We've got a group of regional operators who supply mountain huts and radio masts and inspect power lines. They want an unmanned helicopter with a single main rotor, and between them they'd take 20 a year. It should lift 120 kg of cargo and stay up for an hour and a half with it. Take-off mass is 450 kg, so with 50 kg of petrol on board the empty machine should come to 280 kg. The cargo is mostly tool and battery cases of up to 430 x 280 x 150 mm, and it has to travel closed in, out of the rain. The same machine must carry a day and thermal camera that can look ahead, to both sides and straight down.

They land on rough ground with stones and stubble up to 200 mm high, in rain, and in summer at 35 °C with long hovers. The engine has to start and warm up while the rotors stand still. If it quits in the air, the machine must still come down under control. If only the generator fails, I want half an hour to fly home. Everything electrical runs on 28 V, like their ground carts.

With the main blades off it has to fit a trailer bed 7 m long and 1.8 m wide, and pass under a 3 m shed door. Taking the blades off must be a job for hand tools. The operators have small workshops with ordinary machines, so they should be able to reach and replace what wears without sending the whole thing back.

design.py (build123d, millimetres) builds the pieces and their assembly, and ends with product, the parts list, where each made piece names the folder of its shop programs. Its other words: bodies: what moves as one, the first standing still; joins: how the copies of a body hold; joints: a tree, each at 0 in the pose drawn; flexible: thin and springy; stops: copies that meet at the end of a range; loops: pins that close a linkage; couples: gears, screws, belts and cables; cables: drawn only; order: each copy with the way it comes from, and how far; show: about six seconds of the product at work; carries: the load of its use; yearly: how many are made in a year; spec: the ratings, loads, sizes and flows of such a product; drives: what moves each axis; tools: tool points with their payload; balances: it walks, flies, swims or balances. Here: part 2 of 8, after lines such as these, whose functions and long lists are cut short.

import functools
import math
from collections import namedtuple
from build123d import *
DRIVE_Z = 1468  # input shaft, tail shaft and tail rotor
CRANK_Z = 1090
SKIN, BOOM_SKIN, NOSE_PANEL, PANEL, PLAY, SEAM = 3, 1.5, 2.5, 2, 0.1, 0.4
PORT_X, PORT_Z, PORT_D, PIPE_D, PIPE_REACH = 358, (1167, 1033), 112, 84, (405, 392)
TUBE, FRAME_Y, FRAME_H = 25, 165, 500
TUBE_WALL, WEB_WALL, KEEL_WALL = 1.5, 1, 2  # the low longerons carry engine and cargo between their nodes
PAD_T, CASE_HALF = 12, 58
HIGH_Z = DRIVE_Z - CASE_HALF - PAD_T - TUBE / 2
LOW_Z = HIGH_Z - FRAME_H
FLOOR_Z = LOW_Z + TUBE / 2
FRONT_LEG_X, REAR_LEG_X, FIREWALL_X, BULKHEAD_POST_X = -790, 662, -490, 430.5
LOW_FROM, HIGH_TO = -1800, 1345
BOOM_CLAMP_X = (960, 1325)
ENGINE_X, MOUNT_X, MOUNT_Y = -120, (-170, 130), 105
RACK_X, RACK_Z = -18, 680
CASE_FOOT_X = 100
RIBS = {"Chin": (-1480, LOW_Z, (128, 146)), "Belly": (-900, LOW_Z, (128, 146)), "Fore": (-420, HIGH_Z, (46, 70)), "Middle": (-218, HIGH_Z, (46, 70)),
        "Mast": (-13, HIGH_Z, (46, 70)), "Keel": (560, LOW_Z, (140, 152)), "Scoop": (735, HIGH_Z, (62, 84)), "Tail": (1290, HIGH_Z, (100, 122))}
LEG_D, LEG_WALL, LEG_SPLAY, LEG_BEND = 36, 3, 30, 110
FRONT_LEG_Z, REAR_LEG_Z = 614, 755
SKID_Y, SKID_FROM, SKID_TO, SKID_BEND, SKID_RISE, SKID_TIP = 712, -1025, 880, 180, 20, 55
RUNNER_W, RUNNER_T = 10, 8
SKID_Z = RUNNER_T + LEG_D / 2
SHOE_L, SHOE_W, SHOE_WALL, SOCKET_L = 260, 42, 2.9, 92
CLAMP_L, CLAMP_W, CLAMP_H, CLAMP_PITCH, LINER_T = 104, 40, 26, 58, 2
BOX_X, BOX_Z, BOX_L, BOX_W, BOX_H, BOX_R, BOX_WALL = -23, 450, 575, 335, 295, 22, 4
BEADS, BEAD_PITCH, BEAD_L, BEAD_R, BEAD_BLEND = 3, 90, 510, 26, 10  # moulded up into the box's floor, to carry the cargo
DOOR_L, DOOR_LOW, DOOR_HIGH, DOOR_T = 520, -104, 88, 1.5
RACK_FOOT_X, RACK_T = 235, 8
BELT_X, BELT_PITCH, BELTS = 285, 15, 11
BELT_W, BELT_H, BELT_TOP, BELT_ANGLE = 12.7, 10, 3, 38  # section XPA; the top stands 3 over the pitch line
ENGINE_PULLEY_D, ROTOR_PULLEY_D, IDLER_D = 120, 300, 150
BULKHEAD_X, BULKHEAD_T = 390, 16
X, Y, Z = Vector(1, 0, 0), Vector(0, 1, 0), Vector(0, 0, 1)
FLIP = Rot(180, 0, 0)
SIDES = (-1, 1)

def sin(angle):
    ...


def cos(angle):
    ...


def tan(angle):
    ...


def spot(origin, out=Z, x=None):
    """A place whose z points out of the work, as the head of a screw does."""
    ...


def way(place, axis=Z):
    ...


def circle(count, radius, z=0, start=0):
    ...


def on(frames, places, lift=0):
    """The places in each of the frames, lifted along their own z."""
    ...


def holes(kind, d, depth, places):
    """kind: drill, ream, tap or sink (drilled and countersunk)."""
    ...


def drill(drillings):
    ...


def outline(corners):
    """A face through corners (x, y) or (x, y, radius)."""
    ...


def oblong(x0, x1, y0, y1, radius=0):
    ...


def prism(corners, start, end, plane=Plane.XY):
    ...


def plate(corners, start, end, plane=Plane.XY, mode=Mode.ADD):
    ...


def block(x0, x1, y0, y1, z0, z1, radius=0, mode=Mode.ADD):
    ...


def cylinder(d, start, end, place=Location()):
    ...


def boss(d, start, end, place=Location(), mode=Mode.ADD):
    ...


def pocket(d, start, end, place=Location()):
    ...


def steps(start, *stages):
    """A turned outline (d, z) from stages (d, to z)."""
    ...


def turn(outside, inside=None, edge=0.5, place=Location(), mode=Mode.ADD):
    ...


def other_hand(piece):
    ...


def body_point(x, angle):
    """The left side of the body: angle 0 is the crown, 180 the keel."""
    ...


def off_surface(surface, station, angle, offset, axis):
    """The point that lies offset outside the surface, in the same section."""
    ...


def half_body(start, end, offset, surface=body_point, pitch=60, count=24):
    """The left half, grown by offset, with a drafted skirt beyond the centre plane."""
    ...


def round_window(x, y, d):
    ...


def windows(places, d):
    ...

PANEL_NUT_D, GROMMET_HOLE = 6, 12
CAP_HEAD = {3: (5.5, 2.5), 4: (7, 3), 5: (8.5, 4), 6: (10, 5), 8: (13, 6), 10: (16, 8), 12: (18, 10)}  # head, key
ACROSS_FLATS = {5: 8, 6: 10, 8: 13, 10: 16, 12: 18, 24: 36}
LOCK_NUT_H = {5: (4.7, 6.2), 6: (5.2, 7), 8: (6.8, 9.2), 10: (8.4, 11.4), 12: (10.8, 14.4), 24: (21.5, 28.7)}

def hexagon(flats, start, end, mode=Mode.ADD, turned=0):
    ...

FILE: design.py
@functools.cache
def flat_screw(d, length):  # ISO 10642
    with BuildPart() as part:
        turn([(0.8 * d, -length), (d, 0.6 - length), (d, -0.62 * d), (2.24 * d, 0)], edge=0)
        hexagon(CAP_HEAD[d][1] - 1, -0.4 * d, 0, Mode.SUBTRACT)
    return part.part


@functools.cache
def tapping_screw(d, length):
    with BuildPart() as part:
        turn([(0.2 * d, -length), (d, 0.8 * d - length), (d, 0), (1.9 * d, 0), (1.9 * d, 0.48 * d), (1.25 * d, 0.83 * d)], edge=0)
        for size in ((0.5 * d, 0.1 * d), (0.1 * d, 0.5 * d)):
            block(-size[0], size[0], -size[1], size[1], 0.45 * d, d, mode=Mode.SUBTRACT)
    return part.part


@functools.cache
def lock_nut(d):  # ISO 7040
    with BuildPart() as part:
        hexagon(ACROSS_FLATS[d], 0, LOCK_NUT_H[d][0])
        boss(0.92 * ACROSS_FLATS[d], *LOCK_NUT_H[d])
        pocket(d, -1, 2 * d)
    return part.part


@functools.cache
def plain_nut(d, height):  # ISO 4032, ISO 4035
    with BuildPart() as part:
        hexagon(ACROSS_FLATS[d], 0, height)
        pocket(d, -1, 2 * d)
    return part.part


CastleNut = namedtuple("CastleNut", "d pitch flats body height crown slot")  # DIN 935


@functools.cache
def castle_nut(size):
    with BuildPart() as part:
        hexagon(size.flats, 0, size.body)
        boss(size.crown, size.body, size.height)
        pocket(size.d, -1, size.height + 1)
        for angle in (30, 90, 150):
            add(prism(oblong(-size.flats, size.flats, -size.slot / 2, size.slot / 2), size.body, size.height).moved(Rot(Z=angle)), mode=Mode.SUBTRACT)
    return part.part


@functools.cache
def grease_nipple():  # DIN 71412 A, M6
    with BuildPart() as part:
        hexagon(7, 0, 3)
        turn([*steps(-5.5, (6, 3), (4.5, 6)), (6.5, 7.5), (6.5, 8.5), (4, 10.5)], edge=0)
    return part.part


@functools.cache
def ring(bore, outside, width):
    with BuildPart() as part:
        turn(steps(0, (outside, width)), steps(0, (bore, width)), edge=0)
    return part.part


@functools.cache
def insert(d, length):
    with BuildPart() as part:
        turn(steps(-length, (d + 1, 0)), steps(-length, (d, 0)), edge=0)
    return part.part


@functools.cache
def dowel(d, length):
    with BuildPart() as part:
        turn(steps(0, (d, length)), edge=0.1 * d)
    return part.part


@functools.cache
def rivet(d, grip):
    with BuildPart() as part:
        turn([(0.6 * d, -grip - 0.55 * d), (1.75 * d, -grip - 0.1 * d), (1.75 * d, -grip), (d, -grip), (d, 0), (1.75 * d, 0), (1.75 * d, 0.1 * d), (0.6 * d, 0.55 * d)], edge=0)
    return part.part


@functools.cache
def key(width, height, length):  # DIN 6885 A, lying along z, its underside on x = 0
    with BuildPart() as part:
        plate(oblong(-width / 2, width / 2, 0, length, width / 2), 0, height, Plane.YZ)
    return part.part


def inner_ring(bore, outside, width, race=0):
    land = round(bore + 0.32 * (outside - bore), 1)
    with BuildPart() as part:
        turn(steps(0, *[(land, width / 3), (land - 2 * race, 2 * width / 3)] * bool(race), (land, width)), steps(0, (bore, width)), edge=0)
    return part.part


def outer_ring(bore, outside, width, race=0):
    """With the seals, and the balls that run in the inner ring's race."""
    land, lip = outside - 0.32 * (outside - bore), round(bore + 0.32 * (outside - bore), 1) + 0.1
    balls = [(lip, width / 3 + 0.02), (lip - 2 * race, 2 * width / 3 - 0.02)] * bool(race)
    with BuildPart() as part:
        turn(steps(0, (outside, width)), steps(0, (land, 0.3), *balls, (lip, width - 0.3), (land, width)), edge=0)
    return part.part


def seat_bore(bearing):
    """A ball bearing's seat in a housing, N7, for a bearing with C3 play."""
    return round(0.9993 * bearing[1], 2)


def wrapped_bush(bore, outside, width):
    return ring(bore, outside + 0.08, width)


def flanged_bush(bore, outside, width, flange):
    wall = (outside - bore) / 2
    return round_piece(steps(0, (flange, wall), (outside + 0.08, width)), steps(0, (bore, width)), edge=0)


def spring_pin(d, length):  # ISO 8752, sprung against its hole
    return ring(0.6 * d, d + 0.06, length)


def taper_cup(bore, outside, total, cone, cup):
    """Its back lies on z = 0."""
    with BuildPart() as part:
        turn(steps(0, (outside, cup)), [(outside - 0.33 * (outside - bore), 0), (outside - 0.1 * (outside - bore), cup)], edge=0)
    return part.part


def taper_cone(bore, outside, total, cone, cup):
    """With rollers and cage; its back lies on z = total."""
    span = outside - bore
    race = lambda z: outside - 0.33 * span + 0.23 * span * z / cup - 0.1
    with BuildPart() as part:
        turn([(bore + 0.25 * span, total - cone), (race(total - cone + 1), total - cone + 1), (race(cup), cup), (bore + 0.45 * span, total - 1), (bore + 0.4 * span, total)], steps(total - cone, (bore, total)), edge=0)
    return part.part


def shaft_seal(bore, outside, width):
    with BuildPart() as part:
        turn(steps(0, (outside, width)), [(bore + 5, 0), (bore, 2), (bore + 3, width - 1.5), (bore + 3, width)], edge=0)
    return part.part


@functools.cache
def grommet(hole, bore, panel, lip=1.5, flange=3):
    return round_piece(steps(-flange, (hole + 2 * lip, 0), (hole, panel), (hole + 2 * lip, panel + flange)), steps(-flange, (bore, panel + flange)))


def o_ring(bore, cord):
    with BuildPart() as part:
        Torus((bore + cord) / 2, cord / 2)
    return part.part


RodEnd = namedtuple("RodEnd", "d ball width eye_width eye reach thread")
ROD_END, TAIL_ROD_END = RodEnd(8, 15.88, 12, 9, 24, 42, 25), RodEnd(6, 12.7, 9, 6.75, 20, 36, 22)
BALL_SPACER, ROD_GRIP = 3, 12


@functools.cache
def rod_end_eye(size, female=False):
    """The ball's centre is the origin, its bolt lies along z, the shank along x."""
    with BuildPart() as part:
        turn(steps(-size.eye_width / 2, (size.eye, size.eye_width / 2)), edge=1)
        boss(min(size.d, size.eye_width - 0.2), size.ball / 2, size.eye / 2 + 2, spot((0, 0, 0), X))
        if female:
            boss(10, size.eye / 2 + 1, size.reach - 6, spot((0, 0, 0), X))
            pocket(size.d, size.reach - 20, size.reach, spot((0, 0, 0), X))
        else:
            boss(size.d, size.eye / 2, size.reach, spot((0, 0, 0), X))
        for side in (Location(), FLIP):
            pocket(0.7 * size.ball + 0.3 * size.eye, 0.44 * size.eye_width, size.width, side)
        Sphere(size.ball / 2 + 0.03, mode=Mode.SUBTRACT)
    return part.part


@functools.cache
def rod_end_ball(size):
    flat = math.sqrt(size.ball ** 2 - size.width ** 2)
    with BuildPart() as part:
        turn([(flat, -size.width / 2), (flat, size.width / 2, size.ball / 2)], steps(-size.width / 2, (size.d, size.width / 2)), edge=0)
    return part.part


def eye(ball, toward):
    """The place of a rod end on that ball, with its shank toward a point."""
    shank = (Vector(toward) - ball.position).normalized()
    return spot(ball.position, way(ball) - shank * way(ball).dot(shank), shank)


def rod_length(first, second):
    return round((second.position - first.position).length - 2 * (ROD_END.reach - ROD_GRIP))


def rod_place(first, second):
    along = (second.position - first.position).normalized()
    return spot((first.position + second.position) / 2 - along * rod_length(first, second) / 2, along)


def jam_nuts(first, second):
    return [rod_place(first, second) * FLIP, rod_place(first, second) * Pos(Z=rod_length(first, second))]


def rod_holes(length, d=ROD_END.d, depth=ROD_GRIP + 6):
    return holes("tap", d, depth, [FLIP, Pos(Z=length)])


def rod(d, length, drillings):
    with BuildPart() as part:
        boss(d, 0, length)
        drill(drillings)
    return part.part


def tube(d, wall, length, drillings=()):
    with BuildPart() as part:
        boss(d, 0, length)
        pocket(d - 2 * wall, 0, length)
        if drillings:
            drill(drillings)
    return part.part


def flat_piece(corners, thickness, windows=(), drillings=()):
    with BuildPart() as part:
        plate(corners, 0, thickness)
        for window in windows:
            plate(window, -1, thickness + 1, mode=Mode.SUBTRACT)
        if drillings:
            drill(drillings)
    return part.part


def round_piece(outside, inside=None, drillings=(), edge=0.5):
    with BuildPart() as part:
        turn(outside, inside, edge)
        if drillings:
            drill(drillings)
    return part.part


def centre_holes(*places):
    """For the lathe's tailstock."""
    for place in places:
        turn([(0, -3), (6 * tan(30), 0)], edge=0, place=place, mode=Mode.SUBTRACT)


def keyway(width, depth_from_axis, start, end):
    block(0, depth_from_axis, -width / 2, width / 2, start, end, mode=Mode.SUBTRACT)


def key_seat(width, floor, start, length):
    plate(oblong(-width / 2, width / 2, start, start + length, width / 2), floor, floor + 20, Plane.YZ, Mode.SUBTRACT)


@functools.cache
def buffer(d, height, thread, stud):
    """A rubber mount with a stud below and a tapped hole above."""
    with BuildPart() as part:
        turn(steps(-stud, (thread, 0), (d, 2), (d - 2, height - 2), (d, height)), steps(-stud, (0, height - thread), (thread, height)), edge=0)
    return part.part


# ======== Frame: welded square tube

Member = namedtuple("Member", "length mitre drillings wall", defaults=[TUBE_WALL])
BAY_H, BAY_W = FRAME_H - TUBE, 2 * FRAME_Y - TUBE
FRAME_TOP = HIGH_Z + TUBE / 2
# Sleeves are welded in where a bolt passes through a tube, and their seams are dressed flush
FRAME_SLEEVE_D, HANGER_SLEEVE_D = 10, 15
FRAME_SLEEVE, HANGER_SLEEVE = ((steps(0, (d - 0.15, TUBE)), steps(0, (bore, TUBE))) for d, bore in ((FRAME_SLEEVE_D, 6.6), (HANGER_SLEEVE_D, 10.5)))


def make_frame_sleeve():
    return round_piece(*FRAME_SLEEVE)


def make_hanger_sleeve():
    return round_piece(*HANGER_SLEEVE)


def member(spec):
    """A tube along z with parallel ends."""
    rise = TUBE / 2 * tan(spec.mitre)
    with BuildPart() as part:
        plate([(-TUBE / 2, -rise), (TUBE / 2, rise), (TUBE / 2, spec.length + rise), (-TUBE / 2, spec.length - rise)], -TUBE / 2, TUBE / 2, Plane.XZ)
        inside = TUBE / 2 - spec.wall
        block(-inside, inside, -inside, inside, -30, spec.length + 30, mode=Mode.SUBTRACT)
        drill(spec.drillings)
    return part.part


def vent(length):
    return holes("drill", 3, 3, [spot((0, -TUBE / 2, length / 2), -Y)])


def longeron(start, end, z, wall):
    bolts = [spot((0, -TUBE / 2, x - start), -Y) for x, level, _ in RIBS.values() if level == z]
    return Member(end - start, 0, holes("drill", FRAME_SLEEVE_D, TUBE + 1, bolts), wall)


def diagonal(foot, head):
    length = round(math.hypot(head - foot, BAY_H), 2)
    return Member(length, math.degrees(math.atan2(head - foot, BAY_H)), vent(length), WEB_WALL)


def uprights(x, z=FLOOR_Z):
    return [Pos(x, side * FRAME_Y, z) for side in SIDES]


def diagonal_places(foot, head):
    return [Pos(foot, side * FRAME_Y, FLOOR_Z) * Rot(Y=diagonal(foot, head).mitre) for side in SIDES]


DIAGONALS = {"Nose": (-1630, -835), "Tank": (-524, -756), "Front": (-454, -150), "Rear": (390, 85), "Tail": (696, 1240)}  # x of foot and head
LOW_TO, HIGH_FROM, FLOOR_SCREW_Y, FIREWALL_SCREW_Y = 708, -862, 118, 90
LOW_LONGERON, HIGH_LONGERON = longeron(LOW_FROM, LOW_TO, LOW_Z, KEEL_WALL), longeron(HIGH_FROM, HIGH_TO, HIGH_Z, TUBE_WALL)
FIREWALL_SCREW_Z = (1020, 1180, 1340)
POST = Member(BAY_H, 0, vent(BAY_H) + holes("drill", 3.8, 3, [spot((TUBE / 2, 0, z - FLOOR_Z), X) for z in FIREWALL_SCREW_Z]), WEB_WALL)
REAR_POST = Member(BAY_H, 0, vent(BAY_H))
RADIATOR_BOLT_X = (-230, 230)
TAIL_DIAGONAL = diagonal(*DIAGONALS["Tail"])
TAIL_DIAGONAL = TAIL_DIAGONAL._replace(drillings=holes("drill", FRAME_SLEEVE_D, TUBE + 1, [spot((0, -TUBE / 2, TAIL_DIAGONAL.length / 2 + x), -Y) for x in RADIATOR_BOLT_X]))
CROSS_TUBE = Member(BAY_W, 0, holes("drill", 3.8, 3, [spot(out * TUBE / 2 + Z * (BAY_W / 2 + side * y), out) for out, y in ((X, FLOOR_SCREW_Y), (Y, FIREWALL_SCREW_Y)) for side in SIDES]))
LOW_CROSS_X, HIGH_CROSS_X = (LOW_FROM + TUBE / 2, -1700, -1548, -1150, FRONT_LEG_X, FIREWALL_X, BULKHEAD_POST_X, REAR_LEG_X), (FRONT_LEG_X, FIREWALL_X, BULKHEAD_POST_X, *BOOM_CLAMP_X)
CROSS_TUBES = [spot((x, -BAY_W / 2, z), Y, Z) for xs, z in ((LOW_CROSS_X, LOW_Z), (HIGH_CROSS_X, HIGH_Z)) for x in xs]
FRAME_BOTTOM = LOW_Z - TUBE / 2
LEGS = ((FRONT_LEG_X, FRONT_LEG_Z), (REAR_LEG_X, REAR_LEG_Z))
FRONT_LEG_POST, REAR_LEG_POST = (Member(length, 0, vent(length)) for length in (FRAME_BOTTOM - z - CLAMP_H - PAD_T for _, z in LEGS))
RACK_HANGER = Member(FRAME_BOTTOM - RACK_Z + 16, 0, holes("drill", HANGER_SLEEVE_D, TUBE + 1, [spot((0, -TUBE / 2, 16), -Y)]))


def make_low_longeron():
    return member(LOW_LONGERON)


def make_high_longeron():
    return member(HIGH_LONGERON)


def make_cross_tube():
    return member(CROSS_TUBE)


def make_post():
    return member(POST)


def make_rear_post():
    return member(REAR_POST)


def make_nose_diagonal():
    return member(diagonal(*DIAGONALS["Nose"]))


def make_tank_diagonal():
    return member(diagonal(*DIAGONALS["Tank"]))


def make_front_diagonal():
    return member(diagonal(*DIAGONALS["Front"]))


def make_rear_diagonal():
    return member(diagonal(*DIAGONALS["Rear"]))


def make_tail_diagonal():
    return member(TAIL_DIAGONAL)


def make_front_leg_post():
    return member(FRONT_LEG_POST)


def make_rear_leg_post():
    return member(REAR_LEG_POST)


def make_rack_hanger():
    return member(RACK_HANGER)


PAD_L_FRAME = 36
FRAME_PAD_HOLES = holes("tap", 10, PAD_T + 1, [Pos(Z=PAD_T)])
BULKHEAD_BOLT_Y, BOOM_BOLT_Y = 110, 73
FRAME_PADS = ([Pos(x * CASE_FOOT_X, y * FRAME_Y, FRAME_TOP) for x in SIDES for y in SIDES]
              + [spot((x, y * BOOM_BOLT_Y, FRAME_TOP), Z, Y) for x in BOOM_CLAMP_X for y in SIDES])


def make_frame_pad():
    return flat_piece(oblong(-PAD_L_FRAME / 2, PAD_L_FRAME / 2, -10, 10), PAD_T, drillings=FRAME_PAD_HOLES)


LUG_REACH = 28
FRAME_LUGS = [spot((BULKHEAD_POST_X - TUBE / 2, y * BULKHEAD_BOLT_Y, z), -X, up) for z, up in ((LOW_Z, Z), (HIGH_Z, -Z)) for y in SIDES]
FRAME_LUG, FRAME_LUG_WINDOWS = oblong(-10, LUG_REACH + 14, -14, 14, 4), [round_window(LUG_REACH, 0, 10.5)]
CLAMP_BOLTS = [Pos(x * CLAMP_PITCH / 2, 0, 0) for x in SIDES]
LEG_PAD_L, LEG_PAD_W = 84, 32
LEG_PAD_HOLES = holes("tap", 10, PAD_T + 1, on(Pos(Z=PAD_T), CLAMP_BOLTS))
LEG_MOUNTS = [Pos(x, side * FRAME_Y, z) for x, z in LEGS for side in SIDES]


def make_leg_pad():
    return flat_piece(oblong(-LEG_PAD_L / 2, LEG_PAD_L / 2, -LEG_PAD_W / 2, LEG_PAD_W / 2), PAD_T, drillings=LEG_PAD_HOLES)


def make_frame_lug():
    return flat_piece(FRAME_LUG, PAD_T, FRAME_LUG_WINDOWS)


# A cross under the boom's clamps takes the tail rotor's thrust into the longerons
BRACE_T, BRACE_X, BRACE_Y = 1.5, (BOOM_CLAMP_X[1] - BOOM_CLAMP_X[0]) / 2 + 12, 150
BRACE_HALF = [(-26, 0), (-BRACE_X, 20 - BRACE_Y), (-BRACE_X, -BRACE_Y), (26 - BRACE_X, -BRACE_Y), (0, -20), (BRACE_X - 26, -BRACE_Y), (BRACE_X, -BRACE_Y), (BRACE_X, 20 - BRACE_Y)]
BRACE = [*BRACE_HALF, *[(-x, -y) for x, y in BRACE_HALF]]


def make_boom_brace():
    return flat_piece(BRACE, BRACE_T)


BEARER_T, BEARER_W = 8, 40
BEARER_SLOT = oblong(30 - MOUNT_Y, MOUNT_Y - 30, -8, 8, 7)

BEARER_HOLES = holes("drill", 10.5, BEARER_T + 1, [Pos(y * MOUNT_Y, 0, BEARER_T) for y in SIDES])


def make_engine_bearer():
    return flat_piece(oblong(-BAY_W / 2, BAY_W / 2, -BEARER_W / 2, BEARER_W / 2), BEARER_T, [BEARER_SLOT], BEARER_HOLES)


# The firewall closes the whole section of the body: a middle sheet between the longerons, and a wing on each post. Its seams and its rim are filled with fire-stop sealant.
FIREWALL_T, FIREWALL_GAP, FIREWALL_HALF = 0.4, 2, BAY_W / 2 - 0.2
FIREWALL_PLACE = spot((FIREWALL_X + TUBE / 2, 0, 0), X, Y)  # its x is the aircraft's y, its y the aircraft's z
FIREWALL_SCREWS = [Pos(y * FIREWALL_SCREW_Y, z, FIREWALL_T) for z in (LOW_Z, HIGH_Z) for y in SIDES]
WING_SCREWS = [Pos(-FRAME_Y, z, FIREWALL_T) for z in FIREWALL_SCREW_Z]
WINGS = [FIREWALL_PLACE, FIREWALL_PLACE * Pos(Z=FIREWALL_T) * Rot(Y=180)]
GROMMET_Z, STARTER_Z = 1316, 1246
FIREWALL_GROMMETS = [Pos(y, z, 0) for y, z in ((-110, GROMMET_Z), (0, GROMMET_Z), (110, GROMMET_Z), (-110, STARTER_Z))]  # engine looms, fuel hose, flight looms, starter cable


def firewall(start, end, openings):
    rim = [off_surface(body_point, FIREWALL_X + TUBE / 2, angle, -SKIN - FIREWALL_GAP, X) for angle in range(0, 181, 10)]
    rim = [(point.Y, point.Z) for point in rim]
    with BuildPart() as part:
        plate(Face(Wire([Edge.make_spline([Vector(c) for c in rim + [(-y, z) for y, z in rim[-2:0:-1]]], periodic=True)])), 0, FIREWALL_T)
        block(start, end, 0, 2000, -1, 1, mode=Mode.INTERSECT)
        for opening in openings:
            plate(opening, -1, 1, mode=Mode.SUBTRACT)
    return part.part


def make_firewall():
    return firewall(-FIREWALL_HALF, FIREWALL_HALF, windows(FIREWALL_SCREWS, 5.2) + windows(FIREWALL_GROMMETS, 32))


def make_firewall_wing():
    notches = [oblong(-FRAME_Y - TUBE / 2 - 0.5, 0, z - TUBE / 2 - 0.5, z + TUBE / 2 + 0.5) for z in (LOW_Z, HIGH_Z)]
    return firewall(-500, -FIREWALL_HALF - 0.2, windows(WING_SCREWS, 5.2) + notches)


# ======== Landing gear

def leg_path(z):
    """Feeds and bends of a cross tube, from its left foot; the foot stands on the shoe's channel."""
    foot = Vector(0, -SKID_Y, SKID_Z) + Vector(0, sin(LEG_SPLAY), cos(LEG_SPLAY)) * (LEG_D / 2 + SHOE_WALL)
    slope, reach = (z - foot.Z) / cos(LEG_SPLAY), LEG_BEND * tan((90 - LEG_SPLAY) / 2)
    top = -2 * (foot.Y + slope * sin(LEG_SPLAY) + reach)
    return Plane(foot, x_dir=(0, sin(LEG_SPLAY), cos(LEG_SPLAY)), z_dir=-X), [slope - reach, (90 - LEG_SPLAY, LEG_BEND), top, (90 - LEG_SPLAY, LEG_BEND), slope - reach]


def skid_path(drop=0):
    radius = SKID_BEND + drop
    start = Vector(SKID_FROM - radius * sin(SKID_RISE) - SKID_TIP * cos(SKID_RISE), 0, SKID_BEND - radius * cos(SKID_RISE) + SKID_TIP * sin(SKID_RISE))
    return Plane(start, x_dir=(cos(SKID_RISE), 0, -sin(SKID_RISE)), z_dir=-Y), [SKID_TIP, (SKID_RISE, radius), SKID_TO - SKID_FROM, (SKID_RISE, radius), SKID_TIP]


def path_wire(plane, moves):
    """Starts along the plane's x and bends toward its y; a negative angle bends the other way."""
    place, edges = plane.location, []
    for move in moves:
        if isinstance(move, tuple):
            angle, radius = move[0], math.copysign(move[1], move[0])
            middle, end = (place * Pos(Y=radius) * Rot(Z=a) * Pos(Y=-radius) for a in (angle / 2, angle))
            edges.append(Edge.make_three_point_arc(place.position, middle.position, end.position))
        else:
            end = place * Pos(X=move)
            edges.append(Edge.make_line(place.position, end.position))
        place = end
    return Wire(edges)


def bent(path, section, drillings=()):
    """section: a face whose x lies in the plane of the bends."""
    plane, moves = path
    with BuildPart() as part:
        add(Solid.sweep(section.moved(Plane(plane.origin, x_dir=plane.y_dir, z_dir=plane.x_dir).location), path_wire(plane, moves)))
        if drillings:
            drill(drillings)
    return part.part


def annulus(d, wall):
    return Face(Wire.make_circle(d / 2), [Wire.make_circle(d / 2 - wall)])


def shoe_frame(x, side):
    """On the skid's axis: x along the skid, z up the leg, -y outboard."""
    return Pos(x, side * SKID_Y, SKID_Z) * Rot(Z=90 + 90 * side) * Rot(X=-LEG_SPLAY)


SHOES = [shoe_frame(x, side) for x, _ in LEGS for side in SIDES]
SHOE_TOP = LEG_D / 2 + SHOE_WALL
SKID_BOLTS = [spot((x, -SHOE_W / 2, 0), -Y) for x in (-95, 95)]
LEG_BOLT = spot((0, -SHOE_W / 2, SHOE_TOP + 50), -Y)
LEG_HOLES = holes("drill", 8.2, SHOE_W, [shoe_frame(0, side) * LEG_BOLT * Pos(Z=-2.5) for side in SIDES])


# The cross tubes are the springs of the landing gear: bent soft, tempered to 40 HRC and straightened
def make_front_cross_tube():
    return bent(leg_path(FRONT_LEG_Z), annulus(LEG_D, LEG_WALL), LEG_HOLES)


def make_rear_cross_tube():
    return bent(leg_path(REAR_LEG_Z), annulus(LEG_D, LEG_WALL), LEG_HOLES)


SKID_WALL, SKIDS = 2.5, [Pos(0, side * SKID_Y, SKID_Z) for side in SIDES]


def skid_holes(side):
    return holes("drill", 6.2, SHOE_W, [Pos(0, -side * SKID_Y, -SKID_Z) * shoe_frame(x, side) * bolt * Pos(Z=-2.5) for x, _ in LEGS for bolt in SKID_BOLTS])


def make_skid_left():
    return bent(skid_path(), annulus(LEG_D, SKID_WALL), skid_holes(-1))


def make_skid_right():
    return bent(skid_path(), annulus(LEG_D, SKID_WALL), skid_holes(1))


RUNNER_DROP = (LEG_D + RUNNER_T) / 2


def make_runner():
    return bent(skid_path(RUNNER_DROP), outline(oblong(-RUNNER_T / 2, RUNNER_T / 2, -RUNNER_W / 2, RUNNER_W / 2)))


SKID_ENDS = [spot(path_wire(*skid_path()) @ t, (path_wire(*skid_path()) % t) * (2 * t - 1)) for t in (0, 1)]


def make_skid_plug():
    bore = LEG_D - 2 * SKID_WALL
    ribs = [stage for z in (-12, -8, -4) for stage in ((bore - 2, z), (bore + 1, z + 1.5))]
    return round_piece(steps(-14, *ribs, (bore - 2, 0), (LEG_D - 1, 4)), edge=1.2)


SHOE_DEPTH = 30
SHOE_SECTION = [(-SHOE_W / 2, SHOE_TOP), (-SHOE_W / 2, SHOE_TOP - SHOE_DEPTH), (SHOE_WALL - SHOE_W / 2, SHOE_TOP - SHOE_DEPTH), (SHOE_WALL - SHOE_W / 2, LEG_D / 2)]
SHOE_SECTION += [(-y, z) for y, z in reversed(SHOE_SECTION)]
SHOE_CHANNEL_HOLES = holes("drill", 6.2, SHOE_W + 1, SKID_BOLTS)


def make_shoe_channel():
    with BuildPart() as part:
        plate(SHOE_SECTION, -SHOE_L / 2, SHOE_L / 2, Plane.YZ)
        drill(SHOE_CHANNEL_HOLES)
    return part.part


SOCKET_HOLES = holes("drill", 8.2, SHOE_W + 1, [Pos(Z=-SHOE_TOP) * LEG_BOLT])


def make_shoe_socket():
    return tube(SHOE_W, SHOE_WALL, SOCKET_L, SOCKET_HOLES)


GUSSET_T = 4
GUSSET = [(SHOE_W / 2, 0), (SHOE_L / 2 - 2, 0), (SHOE_L / 2 - 2, 5), (SHOE_W / 2 + 10, SOCKET_L - 3, 12), (SHOE_W / 2, SOCKET_L - 3)]
GUSSETS = [Rot(Z=a) * spot((0, GUSSET_T / 2, SHOE_TOP), -Y, X) for a in (0, 180)]


def make_shoe_gusset():
    return flat_piece(GUSSET, GUSSET_T)


STRUT_BOLT_X, CLAMP_GAP = 43, 0.5
LEG_CLAMP_HOLES = holes("drill", 10.5, CLAMP_H + 1, on(Pos(Z=CLAMP_H), CLAMP_BOLTS)) + holes("tap", 8, CLAMP_W + 1, [spot((-STRUT_BOLT_X, -CLAMP_W / 2, CLAMP_H / 2), -Y)])


def make_leg_clamp():
    with BuildPart() as part:
        plate([(-CLAMP_L / 2, CLAMP_GAP), (CLAMP_L / 2, CLAMP_GAP), (CLAMP_L / 2, CLAMP_H, 8), (-CLAMP_L / 2, CLAMP_H, 8)], -CLAMP_W / 2, CLAMP_W / 2, Plane.XZ)
        pocket(LEG_D + 2 * LINER_T, -CLAMP_W, CLAMP_W, spot((0, 0, 0), Y))
        drill(LEG_CLAMP_HOLES)
    return part.part


def make_leg_liner():  # as squeezed; it lets the cross tube spring without bending the frame's posts
    with BuildPart() as part:
        turn(steps(-CLAMP_W / 2, (LEG_D + 2 * LINER_T, CLAMP_W / 2)), steps(-CLAMP_W / 2, (LEG_D, CLAMP_W / 2)), edge=0, place=spot((0, 0, 0), Y))
        block(-LEG_D, LEG_D, -CLAMP_W, CLAMP_W, CLAMP_GAP, LEG_D, mode=Mode.INTERSECT)
    return part.part


# ======== Cargo rack and box

BOX_TOP, RACK_Y, FOOT_H = BOX_Z + BOX_H / 2, FRAME_Y - TUBE / 2, 24
RACK_DROP = RACK_Z - BOX_TOP - FOOT_H / 2
RACK_BOLT_X = RACK_FOOT_X + 34
RACK = [(-RACK_BOLT_X - 14, -RACK_DROP - 11, 8), (RACK_BOLT_X + 14, -RACK_DROP - 11, 8), (RACK_BOLT_X + 14, -RACK_DROP + 12, 8), (RACK_FOOT_X, -RACK_DROP + 13, 60), (0, 18, 60), (-RACK_FOOT_X, -RACK_DROP + 13, 60), (-RACK_BOLT_X - 14, -RACK_DROP + 12, 8)]
RACK_WINDOWS = ([[(-175, -RACK_DROP + 8, 4), (175, -RACK_DROP + 8, 4), (0, -12, 40)], round_window(0, 0, 10.5)]
                + [round_window(x * RACK_FOOT_X, -RACK_DROP, 8.5) for x in SIDES] + [round_window(x * RACK_BOLT_X, -RACK_DROP, 8.2) for x in SIDES])
RACKS = [spot((RACK_X, side * (RACK_Y - RACK_T), RACK_Z), Y * side, X * -side) for side in SIDES]


def make_rack_frame():
    return flat_piece(RACK, RACK_T, RACK_WINDOWS)


FOOT_W, FOOT_L = 30, 44
BOX_FEET = [Pos(RACK_X + x * RACK_FOOT_X, side * (RACK_Y - RACK_T - FOOT_W / 2), BOX_TOP) * Rot(Z=90 + 90 * side) for side in SIDES for x in SIDES]
FOOT_BOLT = spot((0, -FOOT_W / 2, FOOT_H / 2), -Y)
FOOT_SCREWS = [Pos(x * 13, 0, 0) * FLIP for x in SIDES]
BOX_FOOT_HOLES = holes("tap", 8, 21, [FOOT_BOLT]) + holes("tap", 6, 16, FOOT_SCREWS)


def make_box_foot():
    return flat_piece(oblong(-FOOT_L / 2, FOOT_L / 2, -FOOT_W / 2, FOOT_W / 2), FOOT_H, drillings=BOX_FOOT_HOLES)


BACKING_T = 3
BACKING = oblong(-24, 24, -14, 14, 6)
BACKING_WINDOWS = [round_window(p.position.X, 0, 6.6) for p in FOOT_SCREWS]


def make_backing_plate():  # spreads the load under the box's roof
    return flat_piece(BACKING, BACKING_T, BACKING_WINDOWS)


DRAG_STRUTS = [(spot((RACK_X + RACK_BOLT_X, side * (RACK_Y + 9), RACK_Z - RACK_DROP), Y * side), spot((REAR_LEG_X - STRUT_BOLT_X, side * (FRAME_Y + CLAMP_W / 2 + 9), REAR_LEG_Z + CLAMP_H / 2), Y * side)) for side in SIDES]
DRAG_STRUT_L = rod_length(*DRAG_STRUTS[0])
BOX = Pos(BOX_X, 0, BOX_Z)
DOOR_FACE = BOX * spot((0, -BOX_W / 2, 0), -Y, X)
BOX_OPENING = oblong(-DOOR_L / 2 + 14, DOOR_L / 2 - 14, DOOR_LOW + 5, DOOR_HIGH - 8, 20)
HINGE_Z, LEAF_T = 3.5, 1.5
HINGES = [Pos(x, DOOR_LOW - 4, HINGE_Z) for x in (-178, 0, 178)]
LATCHES = [Pos(x, DOOR_HIGH + 19, 0) for x in (-162, 162)]
BOX_LEAF_RIVETS, DOOR_LEAF_RIVETS = ([Pos(x, y, z) for x in (-9, 9)] for y, z in ((-10, LEAF_T - HINGE_Z), (13, LEAF_T + DOOR_T - HINGE_Z)))
LATCH_RIVETS = [Pos(x * 14, 0, LEAF_T) for x in SIDES]
BOX_HOLES = (holes("drill", 3.1, BOX_WALL + 1, on(BOX.inverse() * DOOR_FACE, on(HINGES, BOX_LEAF_RIVETS) + on(LATCHES, LATCH_RIVETS), -LEAF_T))
             + holes("drill", 6.6, BOX_WALL + 1, [p * FLIP for p in on(BOX.inverse(), on(BOX_FEET, FOOT_SCREWS))]))


def make_drag_strut():
    return rod(16, DRAG_STRUT_L, rod_holes(DRAG_STRUT_L))


def rounded_box(length, width, height, radius):
    with BuildPart() as part:
        Box(length, width, height)
        fillet(part.edges(), radius)
    return part.part


def box_shape(inset):
    with BuildPart() as bead:
        with BuildSketch():
            SlotOverall(BEAD_L + 2 * inset, 2 * (BEAD_R + inset))
            split(bisect_by=Plane.XZ)
        revolve(axis=Axis.X)
    with BuildPart() as part:
        add(rounded_box(BOX_L - 2 * inset, BOX_W - 2 * inset, BOX_H - 2 * inset, BOX_R - inset))
        with Locations(Pos(Z=-BOX_H / 2)), GridLocations(0, BEAD_PITCH, 1, BEADS):
            add(bead.part.rotate(Axis.X, 90), mode=Mode.SUBTRACT)
        floor = part.faces().filter_by(Plane.XY).sort_by(Axis.Z)[0]
        fillet([edge for rim in floor.inner_wires() for edge in rim.edges()], BEAD_BLEND - inset)
    return part.part


def make_cargo_box():
    outer, room = box_shape(0), box_shape(BOX_WALL)
    with BuildPart() as part:
        add(outer)
        add(room, mode=Mode.SUBTRACT)
        plate(BOX_OPENING, 0, BOX_W, Plane.XZ, Mode.SUBTRACT)
        drill(BOX_HOLES)
    return part.part


DOOR = oblong(-DOOR_L / 2, DOOR_L / 2, DOOR_LOW, DOOR_HIGH, 10)
DOOR_WINDOWS = [round_window(p.position.X, p.position.Y, 3.1) for p in on(HINGES, DOOR_LEAF_RIVETS)]


def make_box_door():
    return flat_piece(DOOR, DOOR_T, DOOR_WINDOWS)


ALONG_X = spot((0, 0, 0), X)


def make_hinge_box_leaf():
    with BuildPart() as part:
        block(-15, 15, -15, -3.2, -HINGE_Z, LEAF_T - HINGE_Z)
        for x in (-15, 6):
            block(x, x + 9, -4, 0, -HINGE_Z, 0)
            boss(6, x, x + 9, ALONG_X)
        boss(2.5, -15, 15, ALONG_X)
        drill(holes("drill", 3.1, 2, BOX_LEAF_RIVETS))
    return part.part


def make_hinge_door_leaf():
    with BuildPart() as part:
        block(-15, 15, 3.4, 19, DOOR_T - HINGE_Z, DOOR_T + LEAF_T - HINGE_Z)
        block(-5.9, 5.9, 0, 4, DOOR_T - HINGE_Z, DOOR_T + LEAF_T - HINGE_Z)
        boss(6, -5.9, 5.9, ALONG_X)
        pocket(2.6, -6, 6, ALONG_X)
        drill(holes("drill", 3.1, 2, DOOR_LEAF_RIVETS))
    return part.part


def make_latch_base():
    with BuildPart() as part:
        block(-19, 19, -13, 13, 0, LEAF_T, 4)
        turn(steps(LEAF_T, (17, 6), (6, 10.2), (11, 12)), edge=0)
        drill(holes("drill", 3.1, 2, LATCH_RIVETS))
    return part.part


def make_latch_lever():
    with BuildPart() as part:
        plate([(-7, -72, 6), (7, -72, 6), (10, 10, 9), (-10, 10, 9)], 6.1, 10.1)
        block(-6, 6, -66, -30, DOOR_T, 6.1, 3)
        pocket(6.1, 0, 12)
    return part.part


# ======== Engine and belt stage

INPUT = spot((0, 0, DRIVE_Z), X, -Z)  # z runs aft along the input shaft, x points down
CRANK = spot((0, 0, CRANK_Z), X, -Z)
ENGINE = Pos(X=ENGINE_X)
MOUNT_H, CRANK_FLANGE, TURBO = 30, 225, spot((200, -245, 1010), X)  # in the engine's frame
TURBINE_D, BLANKET_T = 104, 8
ENGINE_FEET = [Pos(x, y * MOUNT_Y, FLOOR_Z) for x in MOUNT_X for y in SIDES]
ENGINE_MOUNTS, MANIFOLD = on(ENGINE, ENGINE_FEET), ENGINE * TURBO
FLANGE_D, FLANGE_SCREWS = 126, circle(6, 54)
CRANK_SCREWS = on(Pos(Z=CRANK_FLANGE), FLANGE_SCREWS)


def engine_cylinder():
    with BuildPart() as part:
        turn(steps(110, (104, 135), *[stage for k in range(5) for stage in ((128, 139 + 12 * k), (104, 147 + 12 * k))]), edge=0)
        block(-66, 66, -68, 68, 195, 258, 18)  # water-cooled head
        block(-50, 50, -44, 44, 258, 286, 22)  # rocker cover
    return part.part


def make_engine():
    """A turbocharged flat four with generator, starter and oil filter, without propeller gear."""
    barrel, cylinders = engine_cylinder(), [(x + 14 * side, side) for side in SIDES for x in (-98, 52)]
    with BuildPart() as part:
        plate([(-120, 965, 20), (120, 965, 20), (120, 1150, 60), (0, 1205, 80), (-120, 1150, 60)], -200, 185, Plane.YZ)  # crankcase
        add([prism(oblong(-120, 80, -80, 80, 25), 915, 970), *[cylinder(48, MOUNT_H, 75, place) for place in ENGINE_FEET]])  # sump and feet
        turn([(190, 185), (96, 202), (96, 208)], edge=0, place=CRANK)
        add([cylinder(150, -238, -200, CRANK), cylinder(62, -225, -110, spot((0, -78, 1170), X)), cylinder(76, -228, -200, spot((0, 66, 1010), X))])  # generator, starter, oil filter
        add([cylinder(45.1, 150, 210, CRANK), *[cylinder(10, MOUNT_H - 1, MOUNT_H + 30, place) for place in ENGINE_FEET]], mode=Mode.SUBTRACT)
        pocket(60, 170, 185, CRANK)
        block(-135, 125, -75, 75, 1200, 1292, 30)  # air box with throttle body and injectors
        add([cylinder(30, 0, 226, spot((x, 0, 1175), Y * side)) for x, side in cylinders] + [cylinder(36, 1000, 1195, Pos(x, side * 226)) for x, side in cylinders])  # inlet runners and exhaust stubs
        add([cylinder(58, -135, 110, spot((0, side * 226, 990), X)) for side in SIDES] + [cylinder(TURBINE_D, -105, -30, TURBO), cylinder(50, -30, 0, TURBO)])  # lagged manifolds and turbocharger
        add([spot((x, 0, CRANK_Z), Y * side, X) * barrel for x, side in cylinders] + [cylinder(36, -226, 226, spot((-10, 0, 990), Y))])
    return part.part


def make_crankshaft():
    with BuildPart() as part:
        turn(steps(152, (45, 170.1), (59, 184.9), (45, CRANK_FLANGE - 13), (FLANGE_D, CRANK_FLANGE)))
        for place in CRANK_SCREWS:
            pocket(8, -14, 1, place)
    return part.part


SILENCER_Y = -245
# A sleeve stands round each tail pipe, 5 clear of it and 5 clear of the port ring, and the fans draw outside air through both gaps. With pipes of 500 C it stays under 180 C, and the ring under 80.
PORT_SLEEVE_D, PORT_PANEL_T, PORT_PANEL_Y, PORT_PANEL_R = 96, 0.8, -313, 62
PORT_SLEEVE_L, PORT_MIDDLE_Z = PIPE_REACH[1] + PORT_PANEL_Y, sum(PORT_Z) / 2
PORT_PANEL = spot((PORT_X, PORT_PANEL_Y, PORT_MIDDLE_Z), -Y, X)
PORT_SLEEVES, PORT_PANEL_SCREWS = [Pos(0, z - PORT_MIDDLE_Z) for z in PORT_Z], [Pos(x * 22, 0, PORT_PANEL_T) for x in SIDES]
SILENCER_BOLTS = [spot((BULKHEAD_POST_X, -FRAME_Y - TUBE / 2 - 4, z), -Y) for z in (965, 1262)]
BULKHEAD_POST = Member(BAY_H, 0, holes("drill", FRAME_SLEEVE_D, TUBE + 1, [spot((0, -TUBE / 2, p.position.Z - FLOOR_Z), -Y) for p in SILENCER_BOLTS]), WEB_WALL)


def make_silencer():
    """A band clamps its inlet on the turbine's outlet, and a bellows takes the engine's shaking. Both pipes end outside the skin."""
    can = Pos(PORT_X, SILENCER_Y)
    with BuildPart() as part:
        turn([(80, 982), (120, 996), (120, 1228), (80, 1242)], edge=0, place=can)
        boss(50, 0, PORT_X - MANIFOLD.position.X - 30, MANIFOLD)
        turn(steps(-14, (58, -10), (68, 6), (58, 12), (50, 40), *[stage for k in range(10) for stage in ((62, 45 + 10 * k), (50, 50 + 10 * k))]), edge=0, place=MANIFOLD)
        for z, reach in zip(PORT_Z, PIPE_REACH):
            boss(PIPE_D, 20, reach + SILENCER_Y, spot((PORT_X, SILENCER_Y, z), -Y))
        block(PORT_X - 10, BULKHEAD_POST_X + 12, -FRAME_Y - TUBE / 2 - 4, -FRAME_Y - TUBE / 2, 952, 1275)
        block(PORT_X - 10, PORT_X + 10, -200, -FRAME_Y - TUBE / 2, 1000, 1220)
        block(PORT_X - 30, PORT_X + 30, PORT_PANEL_Y, SILENCER_Y, PORT_MIDDLE_Z - 8, PORT_MIDDLE_Z + 8)
        turn([(78, 984), (117, 998), (117, 1226), (78, 1240)], edge=0, place=can, mode=Mode.SUBTRACT)
        pocket(50, -15, 0, MANIFOLD)
        pocket(46, -1, PORT_X - MANIFOLD.position.X, MANIFOLD)
        for z in PORT_Z:
            pocket(PIPE_D - 4, 0, 200, spot((PORT_X, SILENCER_Y, z), -Y))
        drill(holes("drill", 6.6, 4, SILENCER_BOLTS))
        add([cylinder(5, -11.5, 0, place) for place in on(PORT_PANEL, PORT_PANEL_SCREWS)], mode=Mode.SUBTRACT)
    return part.part


def make_port_panel():
    half = PORT_Z[0] - PORT_MIDDLE_Z + PORT_PANEL_R
    return flat_piece(oblong(-PORT_PANEL_R, PORT_PANEL_R, -half, half, PORT_PANEL_R), PORT_PANEL_T, windows(PORT_SLEEVES, PORT_SLEEVE_D + 0.2) + windows(PORT_PANEL_SCREWS, 5.3))


def make_port_sleeve():
    return tube(PORT_SLEEVE_D, PORT_PANEL_T, PORT_SLEEVE_L)


def make_turbo_blanket():
    """Laced round turbine, clamp and bellows, up to the silencer. Its outside stays under 200 C, which puts 0.3 kW/m2 on shell and hatch."""
    start, end = -88, PORT_X - MANIFOLD.position.X - 62
    return round_piece(steps(start, (TURBINE_D + 2 * BLANKET_T, BLANKET_T - 30), (68 + 2 * BLANKET_T, end)), steps(start, (TURBINE_D, -30), (68, end)), edge=2)


def make_bulkhead_post():
    return member(BULKHEAD_POST)


# The radiator lies between the tail diagonals. The fans draw 0.85 m3/s in through the flank's slots, the scoops, the louvres and the mast fairing, and the cowls lead it out of the belly.
# That is 940 W/K; at an effectiveness of 0.55, coolant of 110 C sheds 36 kW into air of 40 C, against 25 kW in hover.
RADIATOR = Pos(sum(DIAGONALS["Tail"]) / 2, 0, FLOOR_Z + BAY_H / 2) * Rot(Y=90 + TAIL_DIAGONAL.mitre) * Rot(Z=180)  # x runs up and aft, z with the air
RADIATOR_HALF_L, RADIATOR_HALF_W, CORE_HALF, SHROUD_Z, RADIATOR_TANK = 310, 150, 22, 47, 30
RADIATOR_BOLTS = [spot((x, y * (FRAME_Y + TUBE / 2), 0), Y * y) for y in SIDES for x in RADIATOR_BOLT_X]
RADIATOR_STUBS = [Pos(RADIATOR_TANK / 2 - RADIATOR_HALF_L, y, -CORE_HALF - 30) * FLIP for y in (-95, -30)]
FAN_D, FAN_H = 280, 62
FANS, FAN_SCREWS = [Pos(x * 150, 0, SHROUD_Z) for x in SIDES], circle(4, 156, 4, 45)
COWL_WALL, COWL_FLARE, COWL_GAP = 1.5, 215, 4
COWL_SCREWS = [spot((x, y * (RADIATOR_HALF_W + 0.2 + COWL_WALL), 38), Y * y) for x in (-270, -30, 30, 270) for y in SIDES]
COWL_CABLE = spot((30, RADIATOR_HALF_W + 0.2, 130), Y)


def make_radiator():
    """Two passes; with expansion tank, pressure cap and fan shroud."""
    core = RADIATOR_HALF_L - RADIATOR_TANK
    with BuildPart() as part:
        block(-RADIATOR_HALF_L, RADIATOR_HALF_L, -RADIATOR_HALF_W, RADIATOR_HALF_W, -CORE_HALF, SHROUD_Z)
        block(-core, core, 12 - RADIATOR_HALF_W, RADIATOR_HALF_W - 12, CORE_HALF, SHROUD_Z - 8, mode=Mode.SUBTRACT)
        add([prism(oblong(-core, core, y, y + 8), -CORE_HALF, CORE_HALF) for y in range(-124, 120, 16)], mode=Mode.SUBTRACT)
        add([cylinder(FAN_D - 10, -8, 0, place) for place in FANS], mode=Mode.SUBTRACT)
        add([cylinder(25, -31, 0, place) for place in RADIATOR_STUBS])
        block(core - 110, core, 60, 144, -CORE_HALF - 50, -CORE_HALF, 12)
        boss(44, -CORE_HALF - 64, -CORE_HALF - 50, Pos(core - 30, 105))
        for place in RADIATOR_BOLTS:
            boss(22, -TUBE - 4, -TUBE, place)
            pocket(6, -TUBE - 13, 0, place)
        for place in on(FANS, FAN_SCREWS) + COWL_SCREWS:
            pocket(5, -13, 0, place)
    return part.part


def make_fan():
    with BuildPart() as part:
        add([prism(oblong(130, 166, -12, 12, 10), 0, 4).moved(Rot(Z=angle)) for angle in range(45, 360, 90)])
        boss(FAN_D + 4, 0, 50)
        pocket(FAN_D - 2, -1, 51)
        boss(100, 6, FAN_H)
        add([prism(oblong(45, FAN_D / 2, -2, 2), 46, 50).moved(Rot(Z=angle)) for angle in range(0, 360, 30)])  # guard
        add([prism(oblong(42, 130, -30, 30, 8), -1, 1).moved(Rot(Z=angle) * Pos(Z=24) * Rot(X=32)) for angle in range(0, 360, 72)])
        drill(holes("drill", 5.5, 4, FAN_SCREWS))
    return part.part


def cowl_room(out):
    """The duct's inside, grown by out. Its rear wall turns straight down, and its right wall flares out over the outlets."""
    end, side = RADIATOR_HALF_L + 0.2 + out, RADIATOR_HALF_W + 0.2 + out
    lengthwise = [(-end, 30), (end, 30), (end, 110 + out / 2), (end - 200 / tan(TAIL_DIAGONAL.mitre), 310 + out / 2), (-end, 310 + out / 2)]
    across = [(side, 30), (side, 300), (-COWL_FLARE - out, 300), (-COWL_FLARE - out, 130 - out / 2), (-side, 60 - out / 2), (-side, 30)]
    return prism(lengthwise, -300, 300, Plane.XZ) & prism(across, -400, 400, Plane.YZ)


def cowl(start, end):  # printed in two lengths
    belly = half_body(660, 1380, -SKIN - COWL_GAP)
    halves = ((belly, 300), (other_hand(belly), -300))
    with BuildPart() as part:
        for half, y in halves:
            walls = (cowl_room(COWL_WALL) - cowl_room(0)) & prism(oblong(start, end, *sorted((0, y))), 0, 290)
            add(walls.intersect(half.moved(RADIATOR.inverse())).solids())
        drill([hole for hole in holes("drill", 5.5, 2, COWL_SCREWS) + holes("drill", GROMMET_HOLE, 2, [COWL_CABLE * Pos(Z=COWL_WALL)]) if start < hole.place.position.X < end])
    return part.part


def make_front_cowl():
    return cowl(-400, -0.1)


def make_rear_cowl():
    return cowl(0.1, 400)


GROOVE_DEPTH, GROOVE_EDGE = 13.5, 10
GROOVES_X = [BELT_X + BELT_PITCH * (k - (BELTS - 1) / 2) for k in range(BELTS)]
PULLEY_FROM, PULLEY_TO, HUB_FROM = GROOVES_X[0] - GROOVE_EDGE, GROOVES_X[-1] + GROOVE_EDGE, BELT_X - 35


def groove_half(depth):
    return BELT_W / 2 - depth * tan(BELT_ANGLE / 2)


def grooved(pitch_d):
    top = pitch_d + 2 * BELT_TOP
    return [(top - 2 * depth, x + side * groove_half(depth)) for x in GROOVES_X for side, depth in ((-1, 0), (-1, GROOVE_DEPTH), (1, GROOVE_DEPTH), (1, 0))]


def pulley_rim(pitch_d, start, grooves=True):
    top = pitch_d + 2 * BELT_TOP
    return [(top, start), *grooved(pitch_d) * grooves, (top, PULLEY_TO)]


def spoke_window(count, spoke, inner, outer, radius):
    """The opening between two spokes, which is centred on x."""
    edge = lambda r: Vector(math.sqrt(r * r - spoke * spoke / 4), -spoke / 2).rotate(Axis.Z, 180 / count)
    (a, b), middle = (edge(inner), edge(outer)), outer / cos(90 / count)
    return [(a.X, -a.Y, radius), (b.X, -b.Y, radius), (middle, 0, 0.6 * outer), (b.X, b.Y, radius), (a.X, a.Y, radius)]


def cut_spokes(window, count):
    add([prism(window, PULLEY_FROM, PULLEY_TO).moved(Rot(Z=360 * (k + 0.5) / count)) for k in range(count)], mode=Mode.SUBTRACT)


# The engine's pulley runs on an axle of the bulkhead, which takes the belts' pull of 3.6 kN. The engine stands free on its rubber mounts, and drives it through a shaft with two rubber discs.
ENGINE_PULLEY_FROM, AXLE_BEARING, AXLE_PILOT, AXLE_SPAN, ENGINE_PULLEY_MOUTH = PULLEY_FROM - 14, (35, 72, 17), 40, 60, 94
AXLE_SHOULDER_X, AXLE_FLANGE_X = BELT_X + AXLE_SPAN / 2, PULLEY_TO + 4
AXLE_BEARING_X = (AXLE_SHOULDER_X - AXLE_SPAN, AXLE_SHOULDER_X - AXLE_BEARING[2])
DISC_SHAFT_FROM, DISC_FLANGE_T = ENGINE_X + CRANK_FLANGE, 8
DISC_SHAFT_SCREWS = on([Pos(Z=DISC_SHAFT_FROM + DISC_FLANGE_T), Pos(Z=ENGINE_PULLEY_FROM - DISC_FLANGE_T) * FLIP], FLANGE_SCREWS)
ENGINE_PULLEY_SEAT = AXLE_BEARING[1] - 0.05  # the bearings' polyamide bands grow faster than the aluminium and keep this fit to 120 C; the shoulders locate the pulley
ENGINE_PULLEY_BORE = steps(ENGINE_PULLEY_FROM, (ENGINE_PULLEY_MOUTH, AXLE_BEARING_X[0]), (ENGINE_PULLEY_SEAT, AXLE_BEARING_X[0] + AXLE_BEARING[2]), (66, AXLE_BEARING_X[1]),
                           (ENGINE_PULLEY_SEAT, AXLE_SHOULDER_X), (ENGINE_PULLEY_MOUTH, PULLEY_TO))
ENGINE_PULLEY_HOLES = holes("tap", 8, 13, on(Location(), DISC_SHAFT_SCREWS[6:], -DISC_FLANGE_T))
AXLE_THREAD = (30, 1.5, AXLE_BEARING_X[0] - 14, AXLE_BEARING_X[0] - 2)
AXLE = steps(AXLE_THREAD[2], (30, AXLE_THREAD[3]), (27, AXLE_BEARING_X[0] + 2), (AXLE_BEARING[0] - 0.02, AXLE_SHOULDER_X), (44, AXLE_FLANGE_X), (84, BULKHEAD_X), (AXLE_PILOT - 0.05, BULKHEAD_X + 6))
AXLE_BORE = steps(AXLE_THREAD[2], (0, AXLE_SHOULDER_X + 12), (30, AXLE[-1][1]))
AXLE_SCREWS = circle(4, 31, BULKHEAD_X + BULKHEAD_T, 45)
AXLE_HOLES = holes("tap", 8, BULKHEAD_X - AXLE_FLANGE_X + 1, on(Location(), AXLE_SCREWS, -BULKHEAD_T))
AXLE_SPACER = tuple(steps(AXLE_BEARING_X[0] + AXLE_BEARING[2], (d, AXLE_BEARING_X[1])) for d in (43, AXLE_BEARING[0] + 0.2))


def make_engine_pulley():
    return round_piece(pulley_rim(ENGINE_PULLEY_D, ENGINE_PULLEY_FROM), ENGINE_PULLEY_BORE, ENGINE_PULLEY_HOLES)


def make_disc_shaft():
    half = [(FLANGE_D, DISC_FLANGE_T), (90, 30)]
    with BuildPart() as part:
        boss(44, DISC_SHAFT_FROM, ENGINE_PULLEY_FROM)
        for end in (Pos(Z=DISC_SHAFT_FROM), Pos(Z=ENGINE_PULLEY_FROM) * FLIP):
            turn(steps(0, *half), place=end)
        drill(holes("drill", 8.4, DISC_FLANGE_T, DISC_SHAFT_SCREWS))
    return part.part

def make_pulley_axle():
    with BuildPart() as part:
        turn(AXLE, AXLE_BORE)
        centre_holes(Pos(Z=AXLE_THREAD[2]) * FLIP)
        drill(AXLE_HOLES)
    return part.part


def make_axle_spacer():
    return round_piece(*AXLE_SPACER)


INPUT_D, PULLEY_BEARING, FREEWHEEL_L, INPUT_KEY, STEADY_X = 35, (35, 62, 14), 42, (10, 8, 40), BULKHEAD_X + 1
RIM_BORE, WEB_T = ROTOR_PULLEY_D - 25, 28
FREEWHEEL_X = HUB_FROM + PULLEY_BEARING[2]
# The pulley is screwed to a steel hub, whose fits don't change as it warms. The rear bearing is shut in between the hub's shoulder and a cover, and locates it both ways.
# The freewheel's outer key lies in a window of the hub, so that both of the hub's bearing seats are whole.
SUPPORT_WASHER, PULLEY_HUB_D, PULLEY_FLANGE_D, PULLEY_FLANGE_T, PULLEY_COVER_T, SHOULDER_BORE = (INPUT_D, 45, 2.5), 72, 100, 5, 2, PULLEY_BEARING[1] - 6
SHOULDER_X = FREEWHEEL_X + FREEWHEEL_L
REAR_BEARING_X = SHOULDER_X + SUPPORT_WASHER[2]
HUB_TO = REAR_BEARING_X + PULLEY_BEARING[2]
WEB_TO = HUB_TO - PULLEY_FLANGE_T
WEB_FROM = WEB_TO - WEB_T
PULLEY_HUB = (steps(HUB_FROM, (PULLEY_HUB_D - 0.1, WEB_TO), (PULLEY_FLANGE_D, HUB_TO)), steps(HUB_FROM, (seat_bore(PULLEY_BEARING), SHOULDER_X + 0.2), (SHOULDER_BORE, REAR_BEARING_X), (seat_bore(PULLEY_BEARING), HUB_TO)))
PULLEY_SCREWS = circle(6, 43.5, HUB_TO + PULLEY_COVER_T)
PULLEY_HUB_HOLES = holes("drill", 8.5, PULLEY_FLANGE_T + 1, on(Location(), PULLEY_SCREWS, -PULLEY_COVER_T))
ROTOR_PULLEY_BORE = steps(PULLEY_FROM, (RIM_BORE, WEB_FROM), (PULLEY_HUB_D, WEB_TO), (RIM_BORE, PULLEY_TO))
ROTOR_PULLEY_HOLES = holes("tap", 8, 20, on(Location(), PULLEY_SCREWS, -PULLEY_COVER_T - PULLEY_FLANGE_T))
OUTER_KEY = (8, 7, 40)
OUTER_KEY_FLOOR = PULLEY_BEARING[1] / 2 - 3
SPOKE_WINDOW = spoke_window(6, 10, 51, RIM_BORE / 2 - 2, 9.5)


def make_rotor_pulley():
    with BuildPart() as part:
        turn(pulley_rim(ROTOR_PULLEY_D, PULLEY_FROM), ROTOR_PULLEY_BORE)
        cut_spokes(SPOKE_WINDOW, 6)
        drill(ROTOR_PULLEY_HOLES)
    return part.part


def make_pulley_hub():
    with BuildPart() as part:
        turn(*PULLEY_HUB)
        key_seat(OUTER_KEY[0], OUTER_KEY_FLOOR, FREEWHEEL_X + 1, OUTER_KEY[2])
        drill(PULLEY_HUB_HOLES)
    return part.part


def make_pulley_cover():
    return flat_piece(round_window(0, 0, PULLEY_FLANGE_D + 2), PULLEY_COVER_T, [round_window(0, 0, SHOULDER_BORE), *windows(PULLEY_SCREWS, 8.5)])


def make_freewheel_inner():
    with BuildPart() as part:
        add(ring(INPUT_D, 46, FREEWHEEL_L))
        keyway(INPUT_KEY[0], INPUT_D / 2 + 3.3, 0, FREEWHEEL_L)
    return part.part


def make_freewheel_outer():
    """With its sprags."""
    with BuildPart() as part:
        add(ring(46.04, PULLEY_BEARING[1], FREEWHEEL_L))
        block(OUTER_KEY_FLOOR, 40, -OUTER_KEY[0] / 2, OUTER_KEY[0] / 2, 0, FREEWHEEL_L, mode=Mode.SUBTRACT)
    return part.part


def make_belt():
    """Lies in the plane (y, z) round both pulleys, with the idler on its back."""
    wheels = [(Vector(0, CRANK_Z), ENGINE_PULLEY_D / 2), (Vector(IDLER.position.Y, IDLER.position.Z), -IDLER_D / 2 - BELT_TOP), (Vector(0, DRIVE_Z), ROTOR_PULLEY_D / 2)]
    strands = []
    for (a, ra), (b, rb) in zip(wheels, wheels[1:] + wheels[:1]):
        heading = math.degrees(math.atan2((b - a).Y, (b - a).X) - math.asin((rb - ra) / (b - a).length))
        out = Vector(sin(heading), -cos(heading))
        strands.append((a + out * ra, heading, ((b + out * rb) - (a + out * ra)).length))
    moves = []
    for (_, heading, length), (_, following, _), (_, radius) in zip(strands, strands[1:] + strands[:1], wheels[1:] + wheels[:1]):
        moves += [length, ((following - heading) % 360 - 360 * (radius < 0), abs(radius))]
    start, heading, _ = strands[0]
    section = [(depth - BELT_TOP, side * (groove_half(depth) - 0.02)) for side, depth in ((-1, 0), (-1, BELT_H), (1, BELT_H), (1, 0))]
    return bent((Plane(start, x_dir=(cos(heading), sin(heading), 0), z_dir=Z), moves), outline(section))
